Solar radiation stations need a tripod-mounted, two-axis sun tracker that keeps a direct-beam radiometer pointed at the sun all day, unattended. It stands on flat roofs and measuring fields. It finds the sun by itself after a power cut, sends its readings without a local network, and parks its optics face down. One person must be able to take the tracking part indoors for service while the stand stays anchored.

The maker is an instrument firm with a general machine shop and an electronics bench. Foundries, moulders, sheet-metal and tube shops, welders, platers, coaters and the usual component dealers are within reach.

| Need | Target or limit |
|---|---|
| Volume | 200 a year |
| Instrument head carried | 3 kg |
| Azimuth; elevation | ±185°; −90° to +95° |
| Slewing speed, both axes | 20°/s |
| Pointing error in sunshine | 0.1° |
| Radiometer's view (WMO-No. 8) | half angle 2.5°, slope angle 1° |
| Optics above ground, sun on the horizon | at least 1,300 mm |
| Height in any position | at most 1,850 mm |
| Circle on the ground | at most 1,600 mm |
| Ground anchors | M12, three |
| Slope to level out | 2° in any direction |
| Gust to survive, anchored | 50 m/s |
| Mass, whole; part taken indoors | at most 40 kg; 15 kg |
| Mains; low-voltage power, charging included | 230 V; 60 W |
| Running time without mains | 8 h |
| Weather | IP65, −30 to +60 °C |

# The design

## What the sun and the wind ask

Pointing to 0.1° sets the gearing, and the 50 m/s gust sets the stand. The gust's pressure is 0.5 × 1.25 × 50² = 1,560 Pa. I estimate 440 Nm of overturning, still to be tested. The weight holds back 30 × 9.81 × 0.337 = 99 Nm. The rest, over 1.01 m from the far feet to the near one, lifts a foot by about 340 N.

## Main choices

| Choice | Taken | Rejected, and why |
|---|---|---|
| Mount | L-shaped: upright azimuth, level elevation, head at one side | Fork: the head swings 125 mm, so its axis must stand higher than that above the crosspiece. Here it is 76 mm above the column, with one bearing housing. |
| Reduction | Strain-wave gear, 100:1 | Direct stepper: 1.8° steps. Worm: 0.05 mm of play at 30 mm radius is already 0.1°. |
| Azimuth wiring | Slip ring | Cable loop: it must be stopped after 370°, which one fixed pin can't do. |
| Levelling | Three posts under the tracker, at 125 mm radius | Threaded feet: 2° takes 37 mm of travel at 608 mm radius, against 8 mm here. |

The mast plate is at 1,208 mm and the elevation axis at 1,537 mm. The optics sit 100 mm to one side, so they swing past the column.

## One drive, used twice

Each axis has a hollow NEMA 17 stepper of 0.4 Nm, a size 17 gear and two 6906 bearings 35 mm apart. One size for both axes means one housing, one shaft and one gear set to make and stock.

- **Step:** 1.8° / 100 = 0.018°.
- **Speed:** 20°/s is 333 rpm at the motor.
- **Torque given:** with 0.2 Nm at speed, less 0.015 Nm for seals, 100 × 0.65 × 0.185 = 12 Nm. At a creep, 0.33 Nm gives 20 Nm. The gear is rated at 24 Nm.
- **Elevation needs:** if all 3 kg hung on the finder's line, 65 mm off the axis, it would take 1.9 Nm. The front bearing carries 29.4 × 123.5 / 35 = 104 N.
- **Azimuth needs:** the gust on the motor tube gives 1,560 × 0.082 × 0.164 × 0.104 = 2.2 Nm. The head's offset loads each bearing by 29.4 × 100 / 35 = 84 N.

The bearings are sized by the shaft, which has to pass a cable and take a bolted flange. At 20 Nm the elevation stop pin, 35 mm off the axis, takes 570 N. It is 8 mm thick and acts 3° beyond each end of the range.

There is no brake. Between moves the motors are off and their detent holds the gear. A storm may turn an axis, but the encoders go on counting.

## The light path

Stops of 8 and 4.8 mm, 92 mm apart, give atan(4/92) = 2.5° half angle and atan(1.6/92) = 1.0° slope angle. A cartridge of desiccant keeps the window dry.

Below the radiometer, a sun finder throws a spot through a pinhole onto a four-quadrant diode 90 mm behind. An error of 0.1° moves the spot by 0.16 mm. Three screws rock the finder on an O-ring until it agrees with the radiometer's sight.

## Twelve wires through a joint that turns

The elevation motor takes four ways, its encoder five, the light barrier one and the head's data bus two: twelve in all. The slip ring's own lead, 4 mm thick, runs unbroken up through the hollow azimuth motor and shaft. A sealed pipe carries it through the elbow to the elevation drive. The head's cable twists in the elevation shaft.

Mains, battery and charger sit in the large box, low on the mast. Logger and modem have a small box each. Cables between them run inside the mast and up to one M12 plug under the tracker. The supply gives 13.8 × (2.8 + 1.5) = 59 W.

## Legs, braces and feet

Each leg carries 98 N of dead weight at 53°. On a smooth pad its brace pulls 98 × 546 / 501 = 107 N. Pinned legs also ship flat. Spacers welded into the tubes keep the M8 bolts from crushing them.

The foot's 4 mm tongue is the highly stressed spot: 340 × 53 / (36 × 4² / 6) = 188 MPa at the anchor's washer, against a yield of 235 MPa.

## Pieces at 200 a year

This volume suits cut, bent and machined pieces; none needs a mould or a casting pattern.

| Pieces | Material | Process and what it asks |
|---|---|---|
| Mast, legs, braces | S235 tube | Sawn, drilled, welded, galvanised, powder-coated; holes must let zinc in and out |
| Plates, clevises, leg sleeves, feet, mast straps | S235 | Laser-cut, the last four also bent; same finish |
| Boxes, lids | 5052, 2 mm | Laser-cut, folded, corners welded tight |
| Bearing housings, seal caps, column, hood, motor tube, plug | 6061 | Turned; bearing seat and gear pilot in one chucking |
| Drum, elbow halves, head bracket, box saddles | 6061 | Milled |
| Base plate | 6061, 10 mm | Laser-cut, then milled |
| Output shafts | 303 stainless | Turned; journal and seal track ground in one holding |
| Bearing spacers, lock nuts | C45 | Turned |
| Deck, head floor, finder cover | 5052 | Laser-cut |
| Radiometer and finder tubes, caps, stops | 6061 | Turned and anodised; the stops black |
| Pod over the satellite receiver | Acetal | Milled; plastic lets the signal in |

Motors, gears, bearings, seals, slip ring, detectors, window, battery, supply, modem and fasteners are bought.

## Water

The drives' joints have O-rings, the shafts lip seals and the boxes foam gaskets. Membrane vents let the drives, the head and two of the boxes breathe as they cool; the modem's box has none and relies on its seals. The split elbow clamp is not sealed. It holds nothing electric, the wires pass through it in their own pipe, and it drains through the neck.

## Build and service

Each drive is built aside, bearings first, then gear, motor and index board. The azimuth drive and its column go on the base plate, then the elbow saddle, cable pipe and elevation drive. The head is screwed on and its leads are plugged in before the motor tube and head are closed. The radiometer slides in last.

For service, three nuts under the mast plate and one plug free the tracker. The radiometer alone comes out after two thumb screws and its own plug.

## Check

| Target | Verdict |
|---|---|
| Head 3 kg, 20°/s | Met by calculation when warm: 12 Nm against about 2 Nm and the seals' drag. Stiff grease at −30 °C isn't in the sum; its drag must be measured |
| Travel | Met: ±185°, −90° to +95° |
| 0.1° in sunshine | To be tested; step 0.018° |
| View | Met: 2.5° and 1.0° |
| Sun found after a power cut; readings sent; optics parked face down | Parking met, at −90°; search and modem link to be tested |
| Optics at least 1,300 mm up | Met: the finder, the lower one, is at 1,472 mm |
| Height | Met: 1,665 mm of 1,850 mm, with the posts wound up and the radiometer's rear uppermost |
| Ground circle; anchors | Met: 1,383 mm of 1,600 mm over the feet; 13 mm holes for M12 |
| Slope | Met: 2° over 217 mm, the worst direction, takes 7.6 mm of the posts' 10 mm, and the drum's screws still clear the mast plate by 1 mm |
| Gust | To be tested; tongue at 188 MPa |
| Mass | 30 kg, and 10 kg for the tracker, both estimates; to be weighed |
| Power | Met: 230 V, 59 W of 60 W |
| 8 h without mains | To be tested: 84 Wh at an estimated 5 W is 17 h warm, much less at −30 °C; if the cold leaves under 40 Wh, it needs a larger battery |
| IP65, −30 to +60 °C | To be tested, once the output shafts' FKM seals, stiff below about −20 °C, give way to a low-temperature grade, and the battery to one rated for the whole range |
| 200 a year | Met: no process here needs more |

I accept the missing brake: whether the detent withstands the gust's 2.2 Nm must be measured, but if it slips, the encoders keep count. The legs are of fixed length, so steeper ground must be packed under a foot. Under cloud, pointing depends on a 0.1° bubble level and on the heading learnt from earlier sun.

design.py (build123d, millimetres) builds the pieces and their assembly, and ends with product, the parts list, where each made piece names the folder of its shop programs. Its other words: bodies: what moves as one, the first standing still; joins: how the copies of a body hold; joints: a tree, each at 0 in the pose drawn; couples: gears, screws, belts and cables; cables: drawn only; order: each copy with the way it comes from, and how far; show: about six seconds of the product at work; yearly: how many are made in a year; spec: the ratings, loads, sizes and flows of such a product; drives: what moves each axis; tools: tool points with their payload; unit: two parts of one bought reducer or screw. Part 1 of 4:

FILE: design.py
"""Two-axis sun tracker on a tripod: a radiometer and a sun finder on two like stepper drives, with three boxes on the mast."""

from math import asin, cos, degrees, hypot, radians, sin, sqrt, tan

from build123d import *


# ---------------------------------------------------------------- pose
AZIMUTH, ELEVATION = 36, 3  # motor tube from +x; tubes above the horizon
BASE_TURN = -20  # first levelling post from +x
AZIMUTH_RANGE, ELEVATION_RANGE = (-185, 185), (-90, 95)
RATIO = 100

# ---------------------------------------------------------------- fits and threads
FIT, PRESS, LOOSE = 0.03, 0.01, 0.1  # on the diameter: pilots, bearing journals, and seats that are bonded, sealed or only slid in
GEAR_FIT = 0.01  # the two pilots that centre the gear's teeth
PITCH = {2.5: 0.45, 3: 0.5, 4: 0.7, 5: 0.8, 6: 1, 8: 1.25}
CLEAR = {2.5: 2.9, 3: 3.4, 4: 4.5, 5: 5.5, 6: 6.6, 8: 9}
SUNK_HEAD = 2.24  # head of an ISO 10642 screw, in diameters
CLINCH_HOLE, STANDOFF_HOLE, STANDOFF_THREAD, STUD_HOLE = 7.1, 4.2, 5.5, 4
FINE, RELIEF_W = 1, 2  # pitch of the large fine threads, and their relief
CORD, GROOVE_W, GROOVE_DEPTH = 1.5, 2, 1.2  # all O-rings but the finder's and the gears'
GASKET_T, GASKET_SET, GASKET_W = 3, 2, 3  # foam: free and squeezed thickness; width in a rebate
RUBBER_GRIP = 0.6  # oversize of bushes and grommets
BREATHER, BREATHER_HEAD, BREATHER_H = 6, 11, 4  # membrane vent of each drive

# ---------------------------------------------------------------- tripod
# Its steel is seal-welded, hot-dip galvanised inside and out, and then powder coated.
MAST_D, MAST_WALL = 70, 2
PLATE_T = 5
HUB_D, HUB_Z, DRAIN_D = 140, 225, 20  # the drain lets out the zinc, and later the rain
MAST_PLATE_D, MAST_PLATE_Z = 300, 1208
MAST_DAM = 3  # the mast stands above its plate, and keeps the plate's rain out
MAST_L = MAST_PLATE_Z + MAST_DAM - HUB_Z
COLLAR_D, COLLAR_T, COLLAR_PLAY = 162, 8, 0.4
LEGS = (0, 120, 240)
TUBE_W, TUBE_WALL, TUBE_R, TUBE_END = 30, 1.5, 3, 12  # square tube of legs and braces; pin to end
TUBE_CAP_T, TUBE_CAP_L, TUBE_CAP_WALL = 2, 5, 2  # a cap shuts each end, and stops short of the pivot's spacer
WEEP_D, WEEP_X = 6, 4  # underneath, between each pin and its cap
HANG_D = 10  # in top of the brace's inner end: it hangs by it in the zinc, and a plug shuts it
LEG_ANGLE, LEG_PITCH = 53, 908
PIVOT = 8  # M8 at every pivot
CRUSH_D = 12  # spacer, welded in, that keeps each bolt from crushing its tube
U_T, FOOT_T, U_GAP = 3, 4, 31  # sheet and bend radius of clevis and sleeve, and of the foot; clear width, with room for the coats
CLEVIS_L, CLEVIS_PIN = 30, 23
LEG_TOP_R, BRACE_IN_R, FOOT_PIN_Z = 62, 52, 24
LEG_TOP_Z = FOOT_PIN_Z + LEG_PITCH * sin(radians(LEG_ANGLE))
FOOT_PIN_R = LEG_TOP_R + LEG_PITCH * cos(radians(LEG_ANGLE))
COLLAR_Z = LEG_TOP_Z + CLEVIS_PIN
BRACE_Z = HUB_Z + CLEVIS_PIN
BRACE_OUT_R = FOOT_PIN_R - (TUBE_W / 2 + CLEVIS_PIN + (BRACE_Z - FOOT_PIN_Z) * cos(radians(LEG_ANGLE))) / sin(radians(LEG_ANGLE))
BRACE_PITCH = round(BRACE_OUT_R - BRACE_IN_R)
SLEEVE_L, SLEEVE_SHIFT, EAR_R = 56, 11, 14  # the sleeve's middle lies SLEEVE_SHIFT down the leg from the brace's pin
FOOT_HEEL, FOOT_CHEEK, FOOT_TOE_H, FOOT_NOTCH, FOOT_NOTCH_R = 22, 32, 17, 4, 3
ANCHOR_X, ANCHOR_D, PEG_X, PEG_D, TONGUE_W = 65, 13, 43, 6, 36  # M12 ground anchor

# ---------------------------------------------------------------- boxes and their clamps
BOXES = {"power": (0, 427), "logger": (-32, 931), "modem": (148, 1005)}  # facing, height of the middle
BAND_T, BAND_H, BAND_W, BAND_GAP, BAND_WRAP = 3, 65, 120, 3, 75
SADDLE_W, SADDLE_FLANGE, SADDLE_ROOT, BOX_BACK = 76, 10, 10.5, 44
BAND_BOLTS = [(x, y) for x in (-52, 52) for y in (-20, 20)]
BOX_SCREWS = [(x, y) for x in (-30, 30) for y in (-17, 23)]
BUSH_D, BUSH_L, BUSH_BORE, BUSH_PCD = 16, 15, 5, 7.5  # a rubber bush seals each box round its cables into the mast
SMALL_BOX, LARGE_BOX = (205, 145, 82), (260, 180, 126)
BOX_T, BOX_R, BOX_LIP, SIDE_LIP, SEAM_GAP = 2, 2, 19, 10, 0.15
LID_DEPTH, LID_PLAY, LID_SCREW_IN = 24, 0.5, 12
GASKET_IN, GASKET_R, GASKET_HOLE = 3, 4, 7.5
VENT_D, INLET_D = 12, 16
SMALL_VENT, LARGE_VENT, INLET = (-60, 35), (72, 60), (108, 45)  # in the floor: across, from the back
HIGH_VENT = (-95, 72)  # in the back, under the roof: the battery's gas leaves there
LOGGER_BOARD, LOGGER_X, LOGGER_Z = (80, 106), 52, 10
LOGGER_HOLES = [(x, y) for x in (-35, 35) for y in (-48, 48)]
LOGGER_PLUGS = {"supply": (-17, -22), "tracker": (-17, 0), "modem": (-17, 22)}
BATTERY, BATTERY_X = (151, 65, 94), -28  # 12 V 7 Ah block on its side
BATTERY_Y = -LARGE_BOX[1] / 2 + BOX_T + BATTERY[1] / 2
BATTERY_POLES = [(62, 22), (62, -22)]
BATTERY_STRAP_T, BATTERY_STRAP_W, BATTERY_STUD, BATTERY_STRAP_L, BATTERY_HOOK = 1, 20, 86, 182, (40, 20)
RAIL_W, RAIL_H, RAIL_T, RAIL_L, RAIL_AT, RAIL_STUD = 35, 7.5, 1, 80, (84, 3), 28  # EN 60715 top-hat rail
RAIL_DEVICE_H, RAIL_SHOULDER = 90, 40  # 40 mm stay free above and below the devices, for wires and air
BREAKER, SUPPLY, FUSE = (29, 17.5, 65), (-4.5, 40, 100), (-32.5, 6, 55)  # place along the rail, width, depth
EARTH_AT, LID_EARTH_AT, LUG_T, LUG_L = (100, -60), (-60, 0), 0.8, 14  # studs for the mains earth, and for the wire to the lid

# ---------------------------------------------------------------- base
BASE_D, BASE_T, BASE_Z = 280, 10, 1263
EDGE_BREAK = 0.5  # rim, slots and cable holes, on both sides
POST_R, POST_D, POST_H, POST_THREAD, TOMMY_D = 125, 16, 24, 8, 4
POST_L, POST_STUD, POST_HOLE = 52, 25, 10  # above and below the body's foot; the stud leans in its hole
BALL_D, BALL_R, BALL_BORE, BALL_PAIR = 17, 12, 8.4, 5.3  # DIN 6319 C, and its height in its seat
CONE_H, CONE_BORE, CONE_MOUTH = 3.5, 9.6, 14.5  # DIN 6319 D, 120 degrees
VIAL_D, VIAL_H, VIAL_SEAT, VIAL_AT = 20, 8, 4, (105, 100)  # bubble level: radius, angle
NORTH_ANGLE, NORTH_R = 90, 3  # notch in the rim
SEAM_D, SEAM_W, SEAM_DEPTH = 94, 2, 0.5  # ring round the column's foot
SEAM_BREAK = 0.4  # on both its edges
SLOT_R, SLOT_W, SLOT_ARC = 127, 10, 38
DRUM_D, DRUM_H, DRUM_BORE, DRUM_FLOOR = 190, 35, 170, 4
DRUM_PCD, DRUM_RING = 183, 174
PAD_ANGLES, PAD_W, PAD_R, PAD_ROOT = (0, 225, 270), 40, 108, 10.5
BREATHER_AT = (0, 18)  # over the mast's mouth
MAST_PLUG_AT, MAST_PLUG_D, MAST_PLUG_FLANGE, MAST_SOCKET_L = (0, -20), 12, 5, 40  # IEC 61076-2-101, M12
PORT_ANGLE, PORT_R, PORT = 140, 44, (84, 30, 35)  # housing of the service socket
PORT_POCKET, PORT_POCKET_X, PORT_SCREWS, PORT_CABLE = (44, 20, 31), 38, [(73, -9), (73, 9)], 32
SOCKET_D, SOCKET_Z, SOCKET_HEAD, SOCKET_H, SOCKET_MOUTH = 12, 20, 16, 7, 5
POD, POD_AT = (56, 86, 18), (85, -23)
POD_POCKET, POD_POCKET_Y, POD_POCKET_R, POD_CABLE = (46, 60, 15), 6, 12, (-15, 6)
POD_END_SCREWS = [(-23, 38), (23, 38)]  # from below: they hold the gasket's far end down
POD_SCREWS, LAMP_AT, STOP_AT, BUTTON_D, BUTTON_PITCH = [(-14, -36), (14, -36)], (-14, 27), (14, 27), 8, 0.75
RECEIVER, RECEIVER_AT = (25, 25, 8), (5, -8)
BOARD_T = 1.6
DRIVE_BOARD, DRIVE_BOARD_R, DRIVE_PILLAR = (124, 100), 25, 8  # its parts and sockets face down
DRIVE_WAY, DRIVE_WAY_D = (-7, -7), 30  # the column's leads come through with their plugs on
DRIVE_HOLES = [(x, y) for x in (-56, 56) for y in (-28, 28)]
DRIVE_PLUGS = {"mast": (-30, 41), "slip ring": (22, -17), "azimuth": (-14, -41), "port": (-33, -44), "lamp": (53, -4), "stop": (53, 6), "receiver": (53, 17)}

# ---------------------------------------------------------------- drive, used on both axes
# z points to the output; z = 0 is the front face of the bearing housing.
COLUMN_TOP, AXIS_Z = 1461, 1537
DRIVE_D, DRIVE_BORE = 82, 75
BEARING_BORE, BEARING_D, BEARING_W, INNER_RING_D, OUTER_RING_BORE = 30, 47, 9, 34.5, 42.5  # 6906
CAP_T, CAP_SPIGOT, CAP_LIFT, CAP_PCD, SPACER_L = 8, 6, 0.2, 64, 26  # the flange stands CAP_LIFT off the housing
SEAT_END = CAP_SPIGOT + 2 * BEARING_W + SPACER_L
SEAL_D, SEAL_W, SEAL_TOP = 40, 7, 6
COVER_TOP, HOOD_D, HOOD_H, RING_D = 12, 88, 71, 94
V_RING_D, V_RING_H = 36, 6  # throws the rain off the upright shaft
STOP_D, STOP_L, STOP_R, STOP_ANGLE, STOP_BEYOND = 8, 32, 35, 105, 3  # elevation stop pin; degrees past each end of the range
STOP_FOOT, STOP_HOLE = 4, 8.3  # its foot stands in the housing, so that seal cap and end ring go on one way only
STOP_SEAT = STOP_D - 0.02  # reamed under size in the end ring: this grip alone keeps the pin in
HOUSING_NOSE, HOUSING_SPIGOT, HOUSING_L, HOUSING_TAIL_D = 34, 52, 78, 73
TUBE_SCREW_Z, TUBE_RING_Z = -39, -47
ODD_SCREW = 10  # degrees by which one screw at each end of the column stands out of step, and clocks it
MOUTH_D, MOUTH_L, MOUTH_CONE = 76, 8.5, 2  # a tube's mouth is wider than the O-ring as far as its screw holes reach
DUCT_R, DUCT_D, DUCT_MOUTH_D, DUCT_MOUTH_CONE = 32, 6.5, 16, 18.6  # cable way past the bearings
DUCT_PLUG_L, DUCT_PLUG_Z = 10, -70  # shuts the azimuth drive's unused duct
HARNESS_D = 4  # twelve cores of AWG 26, each 0.9 across, in a braided sleeve
KEY_PIN_D, KEY_PIN_Z = 4, -5
SHAFT_D, SHAFT_TOP, SHAFT_END, SHAFT_BORE, COLLAR_SHAFT_D = 28, 29, -59, 6.5, 34
SHAFT_PCD, SHAFT_PIN_D, SHAFT_SPIGOT_D = 19, 3, 11
SHAFT_MOUTH_D, SHAFT_MOUTH_L = 11, 7  # seat of the cable pipe, or of the head cable's grommet
NUT_D, NUT_H, NUT_PIN_PCD = 40, 7, 34
SPLINE_D, SPLINE_W, SPLINE_PILOT, SPLINE_PCD, CUP_D, CUP_BOSS = 60, 6.5, 48, 54, 43, 3  # strain-wave set, size 17
SPLINE_STEP = 2  # height of the circular spline's spigot, and depth of the recess in its back
# Each gear is packed with 12 g of synthetic lithium grease, NLGI 2, for -40 to 120 C: on the teeth, in the thin bearing and the
# Oldham hub, inside the cup, and half filling the gap under the cam. A close wall keeps it at the teeth, and four seals keep it in.
GEAR_ROOM_D, GEAR_CORD, GEAR_GAP = 45, 1, 0.75  # an O-ring lies in a gap on each side of the circular spline
INPUT_SEAL_D, INPUT_SEAL_W = 19, 5  # lip seal on the motor's shaft
GUARD_SEAL_D, GUARD_SEAL_H = 11, 3  # V-ring between the guard tube and the end of the motor's hollow shaft
SEAL_PLATE_T, SEAL_PLATE_HUB, ADAPTER_T, ADAPTER_WEB = 2, 3, 5.5, 3.5
# One long pin stands in the housing, and passes circular spline, seal plate, adapter and index board: each goes on one way only.
INDEX_PIN_D, INDEX_PIN_L, INDEX_PIN_SEAT, INDEX_PIN_ANGLE = 3, 95, 8, 45
MOTOR_W, MOTOR_L, MOTOR_HOLES, MOTOR_PILOT, MOTOR_TURN = 42.3, 40, 31, 22, 45  # NEMA 17
MOTOR_SHAFT_D, MOTOR_SHAFT_L, MOTOR_BORE, MOTOR_FLAT = 12, 23, 8, 5.5
ENCODER_D, ENCODER_L = 30, 8  # on the motor's rear
MOTOR_Z = -(HOUSING_L + SPLINE_W + SEAL_PLATE_T + ADAPTER_T)
MOTOR_END = MOTOR_Z - MOTOR_L - ENCODER_L
MOTOR_PCD = MOTOR_HOLES * sqrt(2)
WAVE_SCREW_Z = MOTOR_Z + MOTOR_SHAFT_L - 2.5
GUARD_D, GUARD_WALL, GUARD_TOP, GUARD_L = 7, 0.5, -46, 128
CLOCK_D, CLOCK_L, CLOCK_Z, CLOCK_ANGLE = 2, 10, -47.5, 90  # a pin clocks the guard tube in the shaft, a dog point the vane on the tube
VANE_Z, VANE_D, VANE_HUB_D, VANE_HUB_L, VANE_DISC, VANE_L = MOTOR_END - GUARD_SEAL_H, 29, 14, 5.5, 1.5, 15
VANE_SCREW_Z = VANE_Z - VANE_HUB_L / 2
INDEX_PILLAR, INDEX_BOARD_D, INDEX_BOARD_BORE, INDEX_PLUG_R = 30, 56, 10, 20
INDEX_Z = MOTOR_Z - MOTOR_L - INDEX_PILLAR
BARRIER_R = VANE_D / 2 - 0.5
INDEX_ANGLES = {"barrier": 45, "harness": 135, "motor": 225, "head": 300, "encoder": 330}
BAR_PILLAR, BAR_T, BAR_HUB_D, BAR_W, BAR_BORE = 12, 3, 32, 8, 9
BAR_Z = INDEX_Z - BOARD_T - BAR_PILLAR - BAR_T
SLIP_D, SLIP_L, SLIP_FLANGE, SLIP_PCD, SLIP_NOSE = 15.5, 24, 30, 23, 10
AZIMUTH_Z = COLUMN_TOP - COVER_TOP
COLUMN_L = AZIMUTH_Z - HOUSING_NOSE - BASE_Z
COLUMN_SPIGOT_D, COLUMN_SPIGOT_L, COLUMN_FOOT_BORE, COLUMN_FOOT_H, COLUMN_PCD, COLUMN_RING = 60, 4, 54, 14, 68, 75

# ---------------------------------------------------------------- elbow
ELBOW_L, ELBOW_W, ELBOW_TOP, ELBOW_BOTTOM, ELBOW_SIDE, ELBOW_BEVEL = 44, 102, 52, -50, 24, 13
SPLIT = 1  # gap that the screws of a split clamp draw in
ELBOW_SCREWS, ELBOW_SCREW_SEAT = [(x, y) for x in (-11, 11) for y in (-46, 46)], 20
NECK_D, NECK_END = 35, COLUMN_TOP + V_RING_H - AXIS_Z
SHAFT_SEAT = AZIMUTH_Z + SHAFT_TOP - AXIS_Z
FLANGE_T, WIRE_HOLE, SCREW_POCKET_D = 10, 7, 8  # under the screws into a shaft's end
ELBOW_ROOM_D, ELBOW_DRAIN_D, ELBOW_DRAIN_R = 27, 5, 10.5  # the room for the screws' heads drains down to the shaft's end, and out through the neck
DUCT_MOUTH_Z = -ELBOW_L / 2  # over the azimuth shaft
PIPE_HOLE, PIPE_PLAY, PIPE_IN, PIPE_FUNNEL_D = 12, 0.3, 5, 13  # the cable pipe floats on its O-rings, and reaches PIPE_IN into the duct's mouth
PIPE_COLLAR_D, PIPE_COLLAR_T = 22, 2.5
TUBE_REACH, PLUG_T = 186, 4
PLUG_SPIGOT, PLUG_BORE, PLUG_SCREW_Z, PLUG_RING_Z, PLUG_SCREWS = 17, 57, 5, 13, (135, 225)  # both screws lie underneath
PLUG_FLOOR, PLUG_RECESS_D = 5, 16
MOTOR_TUBE_L = TUBE_REACH + ELBOW_L / 2 - HOUSING_NOSE - PLUG_T

# ---------------------------------------------------------------- head; -y is toward the sun
DISC_D, DISC_T, DISC_IN = 114, 22, 46
DISC_RECESS = SHAFT_TOP + ELBOW_L / 2 - DISC_IN
DISC_POCKET_W, DISC_POCKET_DEPTH, DISC_RIB = 26, 10, 54  # two arcs; the rib is in degrees between the centres of their ends
HEAD_X, BLOCK_Z, BLOCK_RIB = -100, -11, 4
BLOCK_W, BLOCK_L, BLOCK_BOTTOM = 60, 72, -29.5
BLOCK_FACE = -HEAD_X - DISC_IN - DISC_T
BLOCK_X = BLOCK_FACE - BLOCK_W / 2
DECK_W, DECK_L, DECK_T, DECK_NOTCH = 58, 114, 3, 12
DECK_SCREWS = [(x, y) for x in (-24, 24) for y in (-31, 31)]
BLOCK_POCKET, BLOCK_ROOF, BLOCK_POCKET_R = (50, 52), 4, 5
DISC_SCREWS, DISC_PINS = [(y, -9) for y in (-31, 31)], [(y, -19) for y in (-31, 31)]
COVER_T, FLOOR_SCREWS = 1.5, [(BLOCK_X + x, y) for x in (-24, 24) for y in (-32.5, 32.5)]
HEAD_BOARD, HEAD_STANDOFF, HEAD_HOLES = (46, 48), 8, [(x, y) for x in (-18, 18) for y in (-19, 19)]
HEAD_PLUGS = {"cable": (19, 9), "thermopile": (-9, 18), "quadrant": (4, 18)}
HEAD_CABLE_X, HEAD_CABLE_D, FINDER_DUCT_Z = 19, 2.5, -14
HEAD_VENT_Z = -12  # in the middle of the bracket's front
LEAD_X, LEAD_Z, LEAD_HOLE = -12, -9, 6  # the radiometer's lead comes in from behind
OPTIC_Z, OPTIC_D, OPTIC_FRONT, OPTIC_REAR, OPTIC_CAP_T, WINDOW_D = 20, 40, 103, -114, 4, 22
APERTURE_D, WINDOW_T, CAP_FLATS = 18, 2, 38
OPTIC_BORE, OPTIC_THREAD, OPTIC_THREAD_L, OPTIC_MOUTH_L, DRIER_BORE, DRIER_TOP, DETECTOR_WAY = 32, 34, 8.5, 3, 26, -32, 22
DRIER_D, DRIER_L, DRIER_SEAT, DRIER_GRIP = 16, 60, 8, 0.1  # the plastic cartridge is pushed into the rear cap
OUTLET_Z, OUTLET_D, OUTLET_SPOT, OUTLET_R = -96, 8, 12, 18.5  # IEC 61076-2-104, M8, under the radiometer's rear
# Stops of 8 and 4.8, 92 apart, give the half angle of 2.5, slope angle of 1 and limit angle of 4 degrees of WMO-No. 8
DETECTOR_Z, DETECTOR_L, BAFFLE_L, BAFFLES, BAFFLE_HOLE, RECEIVER_STOP_L, RECEIVER_HOLE = -10, 8, 23, 4, 8, 12, 4.8
BAFFLE_Z = DETECTOR_Z + RECEIVER_STOP_L
DETECTOR_D, BYPASS_D, BYPASS_PCD, BYPASS_HOLES, GALLERY_L = 20, 3, 25, 6, 2  # 42 mm2 lead past the detector, from the window to the drier
SIGHT_AT, SIGHT_D = (-19, -11), 1.5  # pinhole in the front ring, target in the rear one
RING_Y, RING_OUTER, RING_W, RING_FOOT, RING_SCREW_X, THUMB_ANGLE = 48, 48, 14, 42, 16, 45
FINDER_Z, FINDER_D, FINDER_L, FINDER_FLANGE_D, FINDER_FLANGE_T = -65, 28, 97, 44, 6
FINDER_BORE, FINDER_PCD, FINDER_STOP, DIODE_D, DIODE_L = 18, 36, 15, 14, 7  # TO-8
DIODE_TAB, TAB_SLOT = 0.8, 1  # the can's tab lies in a slot, and sets the quadrants square to both axes
DIODE_PIN_D, DIODE_PIN_L, DIODE_PIN_PCD, DIODE_SOCKET_D, DIODE_SOCKET_TAIL = 0.45, 4, 7.6, 12, 12
FINDER_PIN_D, FINDER_PIN_L, FINDER_PIN_SEAT, FINDER_PIN_HOLE = 3, 12, 5, 3.2  # two dowels take the tube 2 mm before the diode's pins meet their socket
TILT_GAP, TILT_RING, TILT_CORD, TILT_GROOVE_W, TILT_GROOVE_DEPTH = 1, 22, 3, 4, 1.3  # the finder rocks on an O-ring
FINDER_CAP_D, FINDER_CAP_L, FINDER_CAP_DEPTH, FILTER_D, FILTER_T, PINHOLE_D = 42, 16, 10, 12, 2, 3
SPANNER_PCD, SPANNER_HOLE = 20, 3  # in the cap's face
FINDER_PLATE_W, FINDER_PLATE_T, FINDER_PLATE_LOW, FINDER_PLATE_R = 58, 10, -27, 10
FINDER_PLATE_TOP = BLOCK_Z - 3 - FINDER_Z
FINDER_DUCT_Y = BLOCK_Z + FINDER_DUCT_Z - FINDER_Z
FINDER_SCREWS, CHANNEL_W, CHANNEL_DEPTH = [(-16, 34), (16, 34)], 10, 7


# ================================================================ modelling aids
UP, DOWN = (Align.CENTER, Align.CENTER, Align.MIN), (Align.CENTER, Align.CENTER, Align.MAX)
FLIP = Rot(180, 0, 0)


def polar(r, angle):
    return r * cos(radians(angle)), r * sin(radians(angle))


def circle_of(pcd, count, start=0):
    return [polar(pcd / 2, start + k * 360 / count) for k in range(count)]


def level(points, z):
    return [Pos(x, y, z) for x, y in points]


def below(points, z):
    """Places that face -z."""
    return [Pos(x, y, z) * FLIP for x, y in points]


def radial(r, z, angles):
    """Places that face away from the z axis."""
    return [Rot(0, 0, a) * Pos(r, 0, z) * Rot(0, 90, 0) for a in angles]


def chamfered(outline):
    """The corners of a turned outline (diameter, z, chamfer), with the chamfers cut."""
    corners = []
    for k, (d, z, *size) in enumerate(outline):
        if not size:
            corners.append((d, z))
            continue
        for d2, z2, *_ in (outline[k - 1], outline[(k + 1) % len(outline)]):
            share = size[0] / hypot((d2 - d) / 2, z2 - z)
            corners.append((d + (d2 - d) * share, z + (z2 - z) * share))
    return corners


def half_section(outline):
    with BuildSketch(Plane.XZ) as section:
        Polygon(*[(d / 2, z) for d, z in chamfered(outline)], align=None)
    return section.sketch


def band(d1, d2, z1, z2):
    return half_section([(d1, z2), (d2, z2), (d2, z1), (d1, z1)])


def bent(plane, line, thickness, radius):
    """Section of a sheet whose middle follows the line, with bends of that inner radius."""
    with BuildSketch(plane) as section:
        with BuildLine():
            middle = FilletPolyline(*line, radius=radius + thickness / 2)
        trace(middle.edges(), line_width=thickness)
    return section.sketch


def face_groove(ring):
    """Inner and outer diameter of the groove for an O-ring of that bore."""
    return ring + CORD - GROOVE_W, ring + CORD + GROOVE_W


def hole(d, depth):
    Cylinder(d / 2, depth, align=DOWN, mode=Mode.SUBTRACT)


def tapped(d, depth):
    """A blind thread for a screw that goes in by depth, with its core hole."""
    hole(d, depth + 1.5 * PITCH[d])
    hole(d - PITCH[d], depth + 3.5 * PITCH[d])


def countersunk(d, depth, sunk=0.0):
    """Seat of an ISO 10642 screw."""
    hole(CLEAR[d], depth)
    Cone(0, SUNK_HEAD * d / 2 + sunk, SUNK_HEAD * d / 2 + sunk, align=DOWN, mode=Mode.SUBTRACT)


def make_rebate_gasket(pocket):
    """A ring of foam round a pocket, whose sketch grows by what is passed to it."""
    with BuildPart() as gasket:
        extrude(pocket(GASKET_W), amount=GASKET_T)
        extrude(pocket(), amount=GASKET_T, mode=Mode.SUBTRACT)
    return gasket.part


# ================================================================ tripod
def make_mast():
    with BuildPart() as mast:
        with BuildSketch():
            Circle(MAST_D / 2)
            Circle(MAST_D / 2 - MAST_WALL, mode=Mode.SUBTRACT)
        extrude(amount=MAST_L)
        for angle, z in BOXES.values():
            with Locations(*radial(MAST_D / 2, z - HUB_Z, [angle])):
                hole(BUSH_D, 3 * MAST_WALL)
    return mast.part


def make_mast_plate():
    with BuildPart() as plate:
        with BuildSketch():
            Circle(MAST_PLATE_D / 2)
            Circle((MAST_D + COLLAR_PLAY) / 2, mode=Mode.SUBTRACT)
            with PolarLocations(POST_R, 3):
                Circle(POST_HOLE / 2, mode=Mode.SUBTRACT)
        extrude(amount=PLATE_T)
    return plate.part


def make_leg_collar():
    with BuildPart() as collar:
        with BuildSketch():
            Circle(COLLAR_D / 2)
            Circle((MAST_D + COLLAR_PLAY) / 2, mode=Mode.SUBTRACT)
        extrude(amount=COLLAR_T)
    return collar.part


def make_hub_plate():
    with BuildPart() as plate:
        with BuildSketch():
            Circle(HUB_D / 2)
            Circle(DRAIN_D / 2, mode=Mode.SUBTRACT)
        extrude(amount=PLATE_T)
    return plate.part


def channel(height, t=U_T):
    """The U of clevis, sleeve and foot, its web on z = 0."""
    y = (U_GAP + t) / 2
    return bent(Plane.YZ, [(-y, height), (-y, t / 2), (y, t / 2), (y, height)], t, t)


def tangent_point(point, centre, r, side):
    """Where a line from the point touches a circle."""
    way = Vector(point) - Vector(centre)
    lean = side * sqrt(way.length**2 - r**2)
    touch = Vector(centre) + (way * r + Vector(-way.Y, way.X) * lean) * (r / way.length**2)
    return touch.X, touch.Y


def cheek(left, right, pin):
    """Side view of a U piece: up from the web to the corners left and right, and round the pin."""
    with BuildSketch(Plane.XZ) as side:
        with BuildLine():
            first, last = tangent_point(left, pin, EAR_R, -1), tangent_point(right, pin, EAR_R, 1)
            Polyline(first, left, (left[0], 0), (right[0], 0), right, last)
            ThreePointArc(last, (pin[0], pin[1] + EAR_R), first)
        make_face()
        with Locations(pin):
            Circle(CLEAR[PIVOT] / 2, mode=Mode.SUBTRACT)
    return side.sketch


def make_clevis():
    with BuildPart() as clevis:
        extrude(channel(CLEVIS_PIN + EAR_R + 1), amount=CLEVIS_L, both=True)
        extrude(cheek((-CLEVIS_L / 2, CLEVIS_PIN - 5), (CLEVIS_L / 2, CLEVIS_PIN - 5), (0, CLEVIS_PIN)), amount=U_GAP, both=True, mode=Mode.INTERSECT)
    return clevis.part


def make_leg_sleeve():
    """Wraps the leg from outside, and stiffens it where the brace's clevis is welded on."""
    with BuildPart() as sleeve:
        extrude(channel(TUBE_W + U_T), amount=SLEEVE_L / 2, both=True)
    return sleeve.part


def make_foot():
    """Anchored, its tongue takes the 340 N that a gust of 50 m/s lifts, at under 200 MPa."""
    neck, root = U_GAP - 2 * FOOT_T, FOOT_CHEEK + FOOT_NOTCH
    with BuildPart() as foot:
        extrude(channel(FOOT_PIN_Z + EAR_R + 1, FOOT_T), amount=ANCHOR_X, both=True)
        extrude(cheek((-FOOT_HEEL, FOOT_PIN_Z), (FOOT_CHEEK, FOOT_TOE_H), (0, FOOT_PIN_Z)), amount=U_GAP, both=True, mode=Mode.INTERSECT)
        with BuildSketch() as tongue:
            with Locations((FOOT_CHEEK, 0)):
                Rectangle(FOOT_NOTCH, neck, align=(Align.MIN, Align.CENTER))
            with Locations((root, 0)):
                Rectangle(ANCHOR_X - root, TONGUE_W, align=(Align.MIN, Align.CENTER))
            fillet(tongue.vertices().sort_by_distance((root + 1, 0, 0))[:2], FOOT_NOTCH_R)
            with Locations((ANCHOR_X, 0)):
                Circle(TONGUE_W / 2)
                Circle(ANCHOR_D / 2, mode=Mode.SUBTRACT)
            with Locations((PEG_X, 0)):
                Circle(PEG_D / 2, mode=Mode.SUBTRACT)
        extrude(amount=FOOT_T)
    return foot.part


def strut_pivots(pitch):
    return [Pos(x, -TUBE_W / 2, 0) * Rot(90, 0, 0) for x in (0, pitch)]


def strut_weeps(pitch):
    return below([(-WEEP_X, 0), (pitch + WEEP_X, 0)], -TUBE_W / 2)


def strut_ends(pitch):
    return [Pos(-TUBE_END, 0, 0) * Rot(0, -90, 0), Pos(pitch + TUBE_END, 0, 0) * Rot(0, 90, 0)]


def make_strut(pitch):
    with BuildPart() as strut:
        with BuildSketch(Plane.YZ.offset(-TUBE_END)):
            RectangleRounded(TUBE_W, TUBE_W, TUBE_R)
            RectangleRounded(TUBE_W - 2 * TUBE_WALL, TUBE_W - 2 * TUBE_WALL, TUBE_R - TUBE_WALL, mode=Mode.SUBTRACT)
        extrude(amount=pitch + 2 * TUBE_END)
        with Locations(*strut_pivots(pitch)):
            hole(CRUSH_D + LOOSE, TUBE_W)
        with Locations(*strut_weeps(pitch)):
            hole(WEEP_D, TUBE_WALL)
    return strut.part


def make_pivot_spacer():
    with BuildPart() as spacer:
        with BuildSketch():
            Circle(CRUSH_D / 2)
            Circle(CLEAR[PIVOT] / 2, mode=Mode.SUBTRACT)
        extrude(amount=TUBE_W / 2, both=True)
    return spacer.part


def make_leg():
    return make_strut(LEG_PITCH)


HANG_HOLE = Pos(0, 0, TUBE_W / 2)


def make_brace():
    with BuildPart() as brace:
        add(make_strut(BRACE_PITCH))
        with Locations(HANG_HOLE):
            hole(HANG_D, TUBE_WALL)
    return brace.part


# ================================================================ boxes: x across, y up, z away from the mast
def box_saddle_outline():
    face, step = BAND_GAP / 2, BAND_GAP / 2 + SADDLE_FLANGE
    with BuildSketch(Plane.XZ) as outline:
        half = [(BAND_W / 2, face), (BAND_W / 2, step), (SADDLE_W / 2, step), (SADDLE_W / 2, BOX_BACK)]
        Polygon(*half, *[(-x, z) for x, z in reversed(half)], align=None)
        fillet(outline.vertices().filter_by(lambda v: abs(v.Y - step) < 0.1 and abs(v.X) < BAND_W / 2 - 1), SADDLE_ROOT)
        Circle(MAST_D / 2, mode=Mode.SUBTRACT)
    return outline.sketch


def make_box_saddle():
    with BuildPart() as saddle:
        extrude(box_saddle_outline(), amount=BAND_H / 2, both=True)
        with Locations(*level(BAND_BOLTS, BOX_BACK)):
            hole(6, BOX_BACK)
        with Locations(*level(BOX_SCREWS, BOX_BACK)):
            tapped(5, 10 - BOX_T)
        with Locations((0, 0, BOX_BACK)):
            hole(BUSH_D, BOX_BACK)
    return saddle.part


def make_mast_strap():
    r, flange, bend = (MAST_D + BAND_T) / 2, -(BAND_GAP + BAND_T) / 2, 1.5 * BAND_T
    arc_x, arc_z = r * sin(radians(BAND_WRAP)), -r * cos(radians(BAND_WRAP))
    corner = arc_x + (flange - arc_z) / tan(radians(BAND_WRAP))
    with BuildPart() as strap:
        with BuildSketch(Plane.XZ):
            with BuildLine():
                ThreePointArc((-arc_x, arc_z), (0, -r), (arc_x, arc_z))
                for side in (-1, 1):
                    FilletPolyline((side * arc_x, arc_z), (side * corner, flange), (side * BAND_W / 2, flange), radius=bend)
            trace(line_width=BAND_T)
        extrude(amount=BAND_H / 2, both=True)
        with Locations(*level(BAND_BOLTS, -BAND_GAP / 2)):
            hole(CLEAR[6], BAND_T)
    return strap.part


def fold_tray(width, height, depth, lip=0):
    """A sheet with four walls folded up; the long ones may end in a lip. Welds fill its seams and corners, and are left out"""
    x, y, root, corner = (width - BOX_T) / 2, (height - BOX_T) / 2, BOX_R + BOX_T, BOX_T + SEAM_GAP
    top = depth - BOX_T / 2 if lip else depth
    extrude(bent(Plane.XZ, [(-x, depth), (-x, BOX_T / 2), (x, BOX_T / 2), (x, depth)], BOX_T, BOX_R), amount=height / 2 - root, both=True)
    extrude(bent(Plane.YZ, [(-y, 2 * root), (-y, BOX_T / 2), (y, BOX_T / 2), (y, 2 * root)], BOX_T, BOX_R), amount=width / 2 - root, both=True)
    for side in (-1, 1):
        with Locations((side * x, 0, root + 0.5)):
            Box(BOX_T, height - 2 * corner, depth - root - 0.5, align=UP)
        if lip:
            extrude(bent(Plane.YZ, [(side * y, root + 0.5), (side * y, top), (side * (height / 2 - lip), top)], BOX_T, BOX_R), amount=width / 2 - corner, both=True)
        else:
            with Locations((0, side * y, root + 0.5)):
                Box(width - 2 * corner, BOX_T, depth - root - 0.5, align=UP)


def make_side_lip(size):
    """Welded into a short wall between the folded lips, so that the gasket has a land all round."""
    with BuildPart() as lip:
        Box(SIDE_LIP - BOX_T, size[1] - 2 * BOX_LIP, BOX_T, align=UP)
    return lip.part


def make_small_side_lip():
    return make_side_lip(SMALL_BOX)


def make_large_side_lip():
    return make_side_lip(LARGE_BOX)


def side_lips(size):
    return level([(side * (size[0] - SIDE_LIP - BOX_T) / 2, 0) for side in (-1, 1)], size[2] - BOX_T)


def lid_screws(size):
    x, y = size[0] / 2 - LID_SCREW_IN, size[1] / 2 - LID_SCREW_IN
    return [(across, up) for up in (-y, y) for across in (-x, 0, x)]


def in_floor(size, at):
    """A place under a box's floor, facing down."""
    return Pos(at[0], -size[1] / 2, at[1]) * Rot(90, 0, 0)


def make_box(size, back_holes, back_d, floor_holes):
    with BuildPart() as box:
        fold_tray(*size, BOX_LIP)
        with Locations(*level(lid_screws(size), size[2])):
            hole(CLINCH_HOLE, BOX_T)
        with Locations((0, 0, BOX_T)):
            hole(BUSH_D, BOX_T)
        with Locations(*level(BOX_SCREWS, BOX_T)):
            hole(CLEAR[5], BOX_T)
        with Locations(*level(back_holes, BOX_T)):
            hole(back_d, BOX_T)
        for at, d in floor_holes:
            with Locations(in_floor(size, at)):
                hole(d + 0.3, BOX_T)
    return box.part


LOGGER_STANDOFFS = [(LOGGER_X + x, y) for x, y in LOGGER_HOLES]
BATTERY_STUDS = [(BATTERY_X + x, BATTERY_Y) for x in (-BATTERY_STUD, BATTERY_STUD)]
RAIL_STUDS = [(RAIL_AT[0] + x, RAIL_AT[1]) for x in (-RAIL_STUD, RAIL_STUD)]
STUDS, EARTH_STUDS, LID_STUD = BATTERY_STUDS + RAIL_STUDS, [EARTH_AT, LID_EARTH_AT], (LID_EARTH_AT[0], -LID_EARTH_AT[1])


def make_small_box():
    return make_box(SMALL_BOX, LOGGER_STANDOFFS, STANDOFF_HOLE, [(SMALL_VENT, VENT_D)])


def make_large_box():
    with BuildPart() as box:
        add(make_box(LARGE_BOX, STUDS + EARTH_STUDS, STUD_HOLE, [(LARGE_VENT, VENT_D), (INLET, INLET_D)]))
        with Locations((*HIGH_VENT, BOX_T)):
            hole(VENT_D + 0.3, BOX_T)
    return box.part


def make_lid(size):
    with BuildPart() as lid:
        fold_tray(size[0] + 2 * (LID_PLAY + BOX_T), size[1] + 2 * (LID_PLAY + BOX_T), LID_DEPTH)
        with Locations(*level(lid_screws(size), BOX_T)):
            hole(CLEAR[4], BOX_T)
    return lid.part


def make_small_lid():
    return make_lid(SMALL_BOX)


def make_large_lid():
    with BuildPart() as lid:
        add(make_lid(LARGE_BOX))
        with Locations((*LID_STUD, BOX_T)):
            hole(STUD_HOLE, BOX_T)
    return lid.part


def gasket_rim(size):
    return size[0] - 2 * GASKET_IN, size[1] - 2 * GASKET_IN


def gasket_window(size):
    return size[0] - 2 * SIDE_LIP, size[1] - 2 * BOX_LIP


def make_gasket(size):
    """Lies on the four lips. The lid nuts stand in its holes, and stop the lid at GASKET_SET."""
    with BuildPart() as gasket:
        with BuildSketch():
            Rectangle(*gasket_rim(size))
            RectangleRounded(*gasket_window(size), GASKET_R, mode=Mode.SUBTRACT)
            with Locations(*lid_screws(size)):
                Circle(GASKET_HOLE / 2, mode=Mode.SUBTRACT)
        extrude(amount=GASKET_T)
    return gasket.part


def make_small_gasket():
    return make_gasket(SMALL_BOX)


def make_large_gasket():
    return make_gasket(LARGE_BOX)


def make_battery_strap():
    t = BATTERY_STRAP_T
    x, top, end = BATTERY[0] / 2 + t, BATTERY[2] + t / 2, BATTERY_STRAP_L / 2
    with BuildPart() as strap:
        line = [(-end, t / 2), (-x, t / 2), (-x, top), (x, top), (x, t / 2), (end, t / 2)]
        extrude(bent(Plane.XZ, line, t, t), amount=BATTERY_STRAP_W / 2, both=True)
        over = (BATTERY[1] + t) / 2
        extrude(bent(Plane.YZ, [(0, top), (over, top), (over, top - BATTERY_HOOK[1])], t, t), amount=BATTERY_HOOK[0] / 2, both=True)
        with Locations((-BATTERY_STUD, 0, t), (BATTERY_STUD, 0, t)):
            hole(CLEAR[4], t)
    return strap.part


def make_board(size, holes, corner=3):
    with BuildPart() as board:
        with BuildSketch():
            RectangleRounded(*size, corner)
            with Locations(*holes):
                Circle(1.6, mode=Mode.SUBTRACT)
        extrude(amount=BOARD_T)
    return board.part


def make_logger_board():
    return make_board(LOGGER_BOARD, LOGGER_HOLES)


# ================================================================ base
POST = [(0, POST_L), (POST_THREAD, POST_L, 0.9), (POST_THREAD, POST_H), (POST_D, POST_H, 0.8), (POST_D, 0, 0.5), (POST_THREAD, 0), (POST_THREAD, -POST_STUD, 0.9), (0, -POST_STUD)]
POST_RELIEFS = [(POST_THREAD - 1.8, POST_H, POST_H + 2.5), (POST_THREAD - 1.8, -2.5, 0)]


def make_levelling_post():
    """It leans in its spherical washers, and a nut at each end locks it."""
    with BuildPart() as post:
        revolve(half_section(POST), Axis.Z)
        for d, z1, z2 in POST_RELIEFS:
            revolve(band(d, POST_THREAD, z1, z2), Axis.Z, mode=Mode.SUBTRACT)
        with Locations(*radial(POST_D / 2, POST_H / 2, [0])):
            hole(TOMMY_D, POST_D)
    return post.part


COLUMN_SCREWS, DRUM_SCREWS = [polar(COLUMN_PCD / 2, ODD_SCREW), *circle_of(COLUMN_PCD, 6)[1:]], circle_of(DRUM_PCD, 6, 30)
PORT_SCREW_HOLES = [tuple(Vector(PORT_R + x, y).rotate(Axis.Z, PORT_ANGLE))[:2] for x, y in PORT_SCREWS]
POD_SCREW_HOLES, POD_END_HOLES = ([(POD_AT[0] + x, POD_AT[1] + y) for x, y in screws] for screws in (POD_SCREWS, POD_END_SCREWS))
BASE_CABLE_HOLES = [polar(PORT_R + PORT_CABLE, PORT_ANGLE), (POD_AT[0] + POD_CABLE[0], POD_AT[1] + POD_CABLE[1])]
BASE_CABLE_D, PILLAR_STUD = 10, 6


def base_outline():
    with BuildSketch() as outline:
        Circle(BASE_D / 2)
        for middle in (60, 180, 300):
            with BuildLine(mode=Mode.PRIVATE) as path:
                CenterArc((0, 0), SLOT_R, middle - SLOT_ARC / 2, SLOT_ARC)
            SlotArc(path.edges()[0], SLOT_W, mode=Mode.SUBTRACT)
        with Locations(polar(BASE_D / 2, NORTH_ANGLE)):
            Circle(NORTH_R, mode=Mode.SUBTRACT)
        with Locations(*BASE_CABLE_HOLES):
            Circle(BASE_CABLE_D / 2, mode=Mode.SUBTRACT)
    return outline.sketch


def make_base_plate():
    with BuildPart() as plate:
        extrude(base_outline(), amount=BASE_T)
        chamfer(plate.edges().filter_by(Plane.XY), EDGE_BREAK)
        with Locations((0, 0, BASE_T)):
            hole(COLUMN_SPIGOT_D, BASE_T)
            with PolarLocations(POST_R, 3):
                hole(POST_THREAD, BASE_T)
            with Locations(*COLUMN_SCREWS, *PORT_SCREW_HOLES):
                hole(CLEAR[4], BASE_T)
            with Locations(*POD_SCREW_HOLES):
                hole(4, BASE_T)
            with Locations(polar(*VIAL_AT)):
                hole(VIAL_D + 2 * LOOSE, VIAL_SEAT)
        revolve(band(SEAM_D - SEAM_W, SEAM_D + SEAM_W, BASE_T - SEAM_DEPTH, BASE_T), Axis.Z, mode=Mode.SUBTRACT)
        chamfer(plate.edges(Select.LAST).group_by(Axis.Z)[-1], SEAM_BREAK)
        with Locations(*below(POD_END_HOLES, 0)):
            countersunk(3, BASE_T, 0.1)
        with Locations(*below(DRUM_SCREWS + DRIVE_HOLES, 0)):
            tapped(3, PILLAR_STUD)
    return plate.part


def drum_outline():
    with BuildSketch() as outline:
        Circle(DRUM_D / 2)
        with Locations(*[Rot(0, 0, angle) for angle in PAD_ANGLES]):
            Rectangle(PAD_R, PAD_W, align=(Align.MIN, Align.CENTER))
        fillet(outline.vertices().filter_by(lambda v: hypot(v.X, v.Y) > PAD_R), 2)
        fillet(outline.vertices().filter_by(lambda v: hypot(v.X, v.Y) < DRUM_D / 2 + 1), PAD_ROOT)
    return outline.sketch


def make_drum():
    """Covers the drive board."""
    with BuildPart() as drum:
        extrude(drum_outline(), amount=-DRUM_H)
        hole(DRUM_BORE, DRUM_H - DRUM_FLOOR)
        revolve(band(*face_groove(DRUM_RING), -GROOVE_DEPTH, 0), Axis.Z, mode=Mode.SUBTRACT)
        with Locations(*DRUM_SCREWS):
            hole(CLEAR[3], DRUM_H)
        with Locations(MAST_PLUG_AT):
            hole(MAST_PLUG_D + LOOSE, DRUM_H)
        with Locations(BREATHER_AT):
            hole(BREATHER, DRUM_H)
    return drum.part


def make_drive_board():
    with BuildPart() as board:
        add(make_board(DRIVE_BOARD, DRIVE_HOLES, DRIVE_BOARD_R))
        with Locations((*DRIVE_WAY, BOARD_T)):
            hole(DRIVE_WAY_D, BOARD_T)
    return board.part


def port_outline():
    with BuildSketch() as outline:
        RectangleRounded(*PORT[:2], 2, align=(Align.MIN, Align.CENTER))
    return outline.sketch


def port_pocket(grow=0):
    with BuildSketch() as pocket:
        with Locations((PORT_POCKET_X, 0)):
            RectangleRounded(PORT_POCKET[0] + 2 * grow, PORT_POCKET[1] + 2 * grow, 6.5 + grow)
    return pocket.sketch


def make_socket_gasket():
    return make_rebate_gasket(port_pocket)


SOCKET_THREAD_L = 10


def make_socket_housing():
    with BuildPart() as housing:
        extrude(port_outline(), amount=PORT[2])
        chamfer(housing.edges().group_by(Axis.Z)[-1], 1)
        extrude(port_pocket(), amount=PORT_POCKET[2], mode=Mode.SUBTRACT)
        extrude(port_pocket(GASKET_W), amount=GASKET_SET, mode=Mode.SUBTRACT)
        with Locations(*below(PORT_SCREWS, 0)):
            tapped(4, 16 - BASE_T)
        with Locations(*radial(PORT[0], SOCKET_Z, [0])):
            hole(SOCKET_D, SOCKET_THREAD_L)
            hole(SOCKET_D - FINE, PORT[0] - PORT_POCKET_X)
    return housing.part


def pod_outline():
    with BuildSketch() as outline:
        RectangleRounded(*POD[:2], 4)
    return outline.sketch


def pod_pocket(grow=0):
    with BuildSketch() as pocket:
        with Locations((0, POD_POCKET_Y)):
            RectangleRounded(POD_POCKET[0] + 2 * grow, POD_POCKET[1] + 2 * grow, POD_POCKET_R + grow)
    return pocket.sketch


def make_pod_gasket():
    return make_rebate_gasket(pod_pocket)


def make_pod():
    """Run lamp, stop button and, under its plastic roof, the satellite receiver."""
    with BuildPart() as pod:
        extrude(pod_outline(), amount=POD[2])
        chamfer(pod.edges().group_by(Axis.Z)[-1], 1)
        extrude(pod_pocket(), amount=POD_POCKET[2], mode=Mode.SUBTRACT)
        extrude(pod_pocket(GASKET_W), amount=GASKET_SET, mode=Mode.SUBTRACT)
        with Locations(*level(POD_SCREWS, POD[2])):
            hole(CLEAR[4], POD[2])
        with Locations(*below(POD_END_SCREWS, 0)):
            tapped(3, 20 - BASE_T)
        with Locations(*level([LAMP_AT, STOP_AT], POD[2])):
            hole(BUTTON_D + LOOSE, POD[2] - POD_POCKET[2])
    return pod.part


# ================================================================ drive
# A turned outline runs from the top of the bore, down the outside and up the bore again.
TUBE_SCREWS = (45 + ODD_SCREW, 135, 225, 315)
CAP_SCREWS, SPLINE_SCREWS, MOTOR_SCREWS = circle_of(CAP_PCD, 4, 45), circle_of(SPLINE_PCD, 8, 22.5), circle_of(MOTOR_PCD, 4)
SHAFT_SCREWS, CUP_SCREWS, SHAFT_PIN = circle_of(SHAFT_PCD, 4, 45), circle_of(SHAFT_PCD, 6), (SHAFT_PCD / 2, 0)
INDEX_PIN, STOP_PIN = polar(SPLINE_PCD / 2, INDEX_PIN_ANGLE), polar(STOP_R, STOP_ANGLE)
SPLINE_HOLES = [*SPLINE_SCREWS, INDEX_PIN]
TUBE_WALL_T = (DRIVE_D - MOUTH_D) / 2
TUBE_SCREW_SUNK = 0.3
SPIGOT_STEP, SPLINE_SEAT = MOUTH_L - 0.5, SPLINE_STEP + GEAR_GAP

HOUSING = [(BEARING_D, 0, 0.6), (DRIVE_D, 0, 0.3), (DRIVE_D, -HOUSING_NOSE, 0.3), (MOUTH_D - LOOSE, -HOUSING_NOSE), (MOUTH_D - LOOSE, -HOUSING_NOSE - SPIGOT_STEP),
           (DRIVE_BORE - LOOSE, -HOUSING_NOSE - SPIGOT_STEP - MOUTH_CONE), (DRIVE_BORE - LOOSE, -HOUSING_SPIGOT), (HOUSING_TAIL_D, -HOUSING_SPIGOT - 3),
           (HOUSING_TAIL_D, -HOUSING_L, 0.5), (GEAR_ROOM_D, -HOUSING_L, 1.8), (GEAR_ROOM_D, -SEAT_END - 3),
           (OUTER_RING_BORE, -SEAT_END - 3, 0.3), (OUTER_RING_BORE, -SEAT_END, 0.3), (BEARING_D, -SEAT_END)]
HOUSING_GROOVE = (DRIVE_BORE - 2 * GROOVE_DEPTH, TUBE_RING_Z - GROOVE_W / 2, TUBE_RING_Z + GROOVE_W / 2)
DUCT_MOUTH_DEPTH = DRIVE_D / 2 - DUCT_R + DUCT_D / 2


def make_bearing_housing():
    with BuildPart() as housing:
        revolve(half_section(HOUSING), Axis.Z)
        revolve(band(HOUSING_GROOVE[0], DRIVE_BORE, *HOUSING_GROOVE[1:]), Axis.Z, mode=Mode.SUBTRACT)
        revolve(band(GEAR_ROOM_D, SPLINE_PILOT, -HOUSING_L, SPLINE_SEAT - HOUSING_L), Axis.Z, mode=Mode.SUBTRACT)
        with Locations(*CAP_SCREWS):
            tapped(4, 20 - COVER_TOP)
        with Locations(*below(SPLINE_SCREWS, -HOUSING_L)):
            tapped(3, 20 - SPLINE_W - SEAL_PLATE_T - ADAPTER_T)
        with Locations(*below([INDEX_PIN], -HOUSING_L)):
            hole(INDEX_PIN_D + FIT, INDEX_PIN_SEAT + 1)
        with Locations(STOP_PIN):
            hole(STOP_HOLE, STOP_FOOT + 0.5)
        with Locations(*radial(MOUTH_D / 2, TUBE_SCREW_Z, TUBE_SCREWS)):
            tapped(3, 5.5)
        with Locations(*radial(DRIVE_D / 2, KEY_PIN_Z, [180])):
            hole(KEY_PIN_D + LOOSE, 5)
        with Locations(*radial(DRIVE_D / 2, DUCT_MOUTH_Z, [180])):
            hole(DUCT_MOUTH_D, DUCT_MOUTH_DEPTH)
            Cone(0, DUCT_MOUTH_CONE / 2, DUCT_MOUTH_CONE / 2, align=DOWN, mode=Mode.SUBTRACT)
        with Locations(*below([(-DUCT_R, 0)], -HOUSING_L)):
            hole(DUCT_D, HOUSING_L + DUCT_MOUTH_Z)
    return housing.part


SEAL_CAP = [(SHAFT_D + 2, CAP_T, 0.3), (DRIVE_D, CAP_T, 0.8), (DRIVE_D, CAP_LIFT, 0.3), (BEARING_D - FIT, CAP_LIFT), (BEARING_D - FIT, -CAP_SPIGOT, 0.4),
            (SEAL_D, -CAP_SPIGOT, 1), (SEAL_D, SEAL_TOP), (SHAFT_D + 2, SEAL_TOP)]
CAP_RING_Z = -CAP_SPIGOT / 2
CAP_GROOVE = (BEARING_D - 2 * GROOVE_DEPTH, CAP_RING_Z - GROOVE_W / 2, CAP_RING_Z + GROOVE_W / 2)


def make_seal_cap():
    """Holds the lip seal, and clamps the bearings' outer rings."""
    with BuildPart() as cap:
        revolve(half_section(SEAL_CAP), Axis.Z)
        revolve(band(CAP_GROOVE[0], BEARING_D, *CAP_GROOVE[1:]), Axis.Z, mode=Mode.SUBTRACT)
        with Locations(*level(CAP_SCREWS, CAP_T)):
            hole(CLEAR[4], CAP_T)
        with Locations((*STOP_PIN, CAP_T)):
            hole(STOP_D + LOOSE, CAP_T)
    return cap.part


def cover_outline(d, height):
    bore, rim = DRIVE_D + 0.3, COVER_TOP - height
    return [(SHAFT_D + 1, COVER_TOP, 0.3), (d, COVER_TOP, 1.5), (d, rim, 0.5), (bore, rim, 0.5), (bore, CAP_T), (SHAFT_D + 1, CAP_T, 0.3)]


RAIN_HOOD, END_RING = cover_outline(HOOD_D, HOOD_H), cover_outline(RING_D, COVER_TOP - 0.5)


def make_cover(outline):
    with BuildPart() as cover:
        revolve(half_section(outline), Axis.Z)
        with Locations(*level(CAP_SCREWS, COVER_TOP)):
            countersunk(4, COVER_TOP - CAP_T)
    return cover.part


def make_rain_hood():
    return make_cover(RAIN_HOOD)


def make_end_ring():
    """Carries the elevation's stop pin, which passes the seal cap and stands in the housing."""
    with BuildPart() as ring:
        add(make_cover(END_RING))
        with Locations((*STOP_PIN, COVER_TOP)):
            hole(STOP_SEAT, COVER_TOP - CAP_T)
    return ring.part


JOURNAL_END = -SEAT_END + 1
SHAFT_TIP = SHAFT_END - 2.5
SHAFT_MOUTH_Z = SHAFT_TOP - SHAFT_MOUTH_L
SHAFT = [(SHAFT_MOUTH_D, SHAFT_TOP, 0.8), (SHAFT_D - FIT, SHAFT_TOP, 0.8), (SHAFT_D - FIT, -2), (COLLAR_SHAFT_D, -2, 0.3), (COLLAR_SHAFT_D, -CAP_SPIGOT, 0.3),
         (BEARING_BORE + PRESS, -CAP_SPIGOT), (BEARING_BORE + PRESS, JOURNAL_END, 0.5), (SHAFT_D, JOURNAL_END), (SHAFT_D, SHAFT_END, 0.7),
         (SHAFT_SPIGOT_D - GEAR_FIT, SHAFT_END), (SHAFT_SPIGOT_D - GEAR_FIT, SHAFT_TIP, 0.3), (GUARD_D + FIT, SHAFT_TIP, 0.3), (GUARD_D + FIT, GUARD_TOP), (SHAFT_BORE, GUARD_TOP),
         (SHAFT_BORE, SHAFT_MOUTH_Z, 0.3), (SHAFT_MOUTH_D, SHAFT_MOUTH_Z)]
SHAFT_RELIEF = (SHAFT_D - 1.5, JOURNAL_END - RELIEF_W, JOURNAL_END)


def make_output_shaft():
    with BuildPart() as shaft:
        revolve(half_section(SHAFT), Axis.Z)
        revolve(band(SHAFT_RELIEF[0], SHAFT_D, *SHAFT_RELIEF[1:]), Axis.Z, mode=Mode.SUBTRACT)
        with Locations(*level(SHAFT_SCREWS, SHAFT_TOP)):
            tapped(4, 20 - FLANGE_T)
        with Locations((*SHAFT_PIN, SHAFT_TOP)):
            hole(SHAFT_PIN_D, 5)
        with Locations(*below(CUP_SCREWS, SHAFT_END)):
            tapped(5, 10 - CUP_BOSS)
        with Locations(*radial(BEARING_BORE / 2 + 1, CLOCK_Z, [CLOCK_ANGLE])):
            hole(CLOCK_D, BEARING_BORE / 2)
    return shaft.part


def sleeve_outline(bore, d, length, edge=0.3):
    return [(bore, length, edge), (d, length, edge), (d, 0, edge), (bore, 0, edge)]


INNER_SPACER, OUTER_SPACER = sleeve_outline(BEARING_BORE + LOOSE, COLLAR_SHAFT_D, SPACER_L), sleeve_outline(OUTER_RING_BORE, BEARING_D - LOOSE, SPACER_L)


def make_turned(outline):
    with BuildPart() as piece:
        revolve(half_section(outline), Axis.Z)
    return piece.part


def make_inner_spacer():
    return make_turned(INNER_SPACER)


def make_outer_spacer():
    return make_turned(OUTER_SPACER)


LOCK_NUT = [(SHAFT_D, NUT_H), (COLLAR_SHAFT_D, NUT_H), (NUT_D, NUT_H - 1), (NUT_D, 0, 0.5), (SHAFT_D, 0)]
NUT_PINS, NUT_PIN_D, NUT_PIN_DEPTH = circle_of(NUT_PIN_PCD, 2), 3, 3.5


def make_lock_nut():
    """M28 x 1, for a pin spanner, set with thread locker; it bears on the inner ring alone."""
    with BuildPart() as nut:
        revolve(half_section(LOCK_NUT), Axis.Z)
        with Locations(*below(NUT_PINS, 0)):
            hole(NUT_PIN_D, NUT_PIN_DEPTH)
    return nut.part


SEAL_PLATE_TOP, INPUT_SEAL_Z = SEAL_PLATE_T + SPLINE_STEP - GEAR_GAP, 1 - SEAL_PLATE_HUB
SEAL_PLATE = [(INPUT_SEAL_D, SEAL_PLATE_TOP, 0.4), (SPLINE_PILOT - FIT, SEAL_PLATE_TOP, 0.2), (SPLINE_PILOT - FIT, SEAL_PLATE_T), (SPLINE_D, SEAL_PLATE_T, 0.3), (SPLINE_D, 0),
              (MOTOR_PILOT, 0), (MOTOR_PILOT, -SEAL_PLATE_HUB, 0.3), (MOTOR_SHAFT_D + 2, -SEAL_PLATE_HUB), (MOTOR_SHAFT_D + 2, INPUT_SEAL_Z), (INPUT_SEAL_D, INPUT_SEAL_Z)]


def make_seal_plate():
    """Shuts the gear's room: it holds the input seal, presses the rear O-ring and covers the motor's screws. Its hub shares the adapter's bore with the motor's pilot."""
    with BuildPart() as plate:
        revolve(half_section(SEAL_PLATE), Axis.Z)
        with Locations(*level(SPLINE_HOLES, SEAL_PLATE_T)):
            hole(CLEAR[3], SEAL_PLATE_T)
    return plate.part


ADAPTER, ADAPTER_POCKET_D = sleeve_outline(MOTOR_PILOT + FIT, SPLINE_D, ADAPTER_T), 6.5


def make_motor_adapter():
    with BuildPart() as adapter:
        revolve(half_section(ADAPTER), Axis.Z)
        with Locations(*level(MOTOR_SCREWS, ADAPTER_T)):
            hole(CLEAR[3], ADAPTER_T)
            hole(ADAPTER_POCKET_D, ADAPTER_T - ADAPTER_WEB)
        with Locations(*level(SPLINE_HOLES, ADAPTER_T)):
            hole(CLEAR[3], ADAPTER_T)
    return adapter.part


def make_guard_tube():
    """Turns with the output, and keeps the cable off the motor's hollow shaft."""
    with BuildPart() as tube:
        with BuildSketch():
            Circle(GUARD_D / 2)
            Circle(GUARD_D / 2 - GUARD_WALL, mode=Mode.SUBTRACT)
        extrude(amount=-GUARD_L)
        with BuildSketch(Plane.XZ):
            SlotCenterToCenter(2 * (GUARD_TOP - CLOCK_Z), CLOCK_D + LOOSE, rotation=90)
        extrude(amount=-GUARD_D, mode=Mode.SUBTRACT)
        with Locations(*radial(GUARD_D / 2, VANE_SCREW_Z - GUARD_TOP, [CLOCK_ANGLE])):
            hole(CLOCK_D + LOOSE / 2, GUARD_D / 2)
    return tube.part


VANE_RIM = VANE_HUB_L + VANE_DISC
VANE = [(GUARD_D + LOOSE, 0), (VANE_HUB_D, 0, 0.3), (VANE_HUB_D, -VANE_HUB_L), (VANE_D, -VANE_HUB_L, 0.3), (VANE_D, -VANE_L), (VANE_D - 2, -VANE_L), (VANE_D - 2, -VANE_RIM), (GUARD_D + LOOSE, -VANE_RIM)]
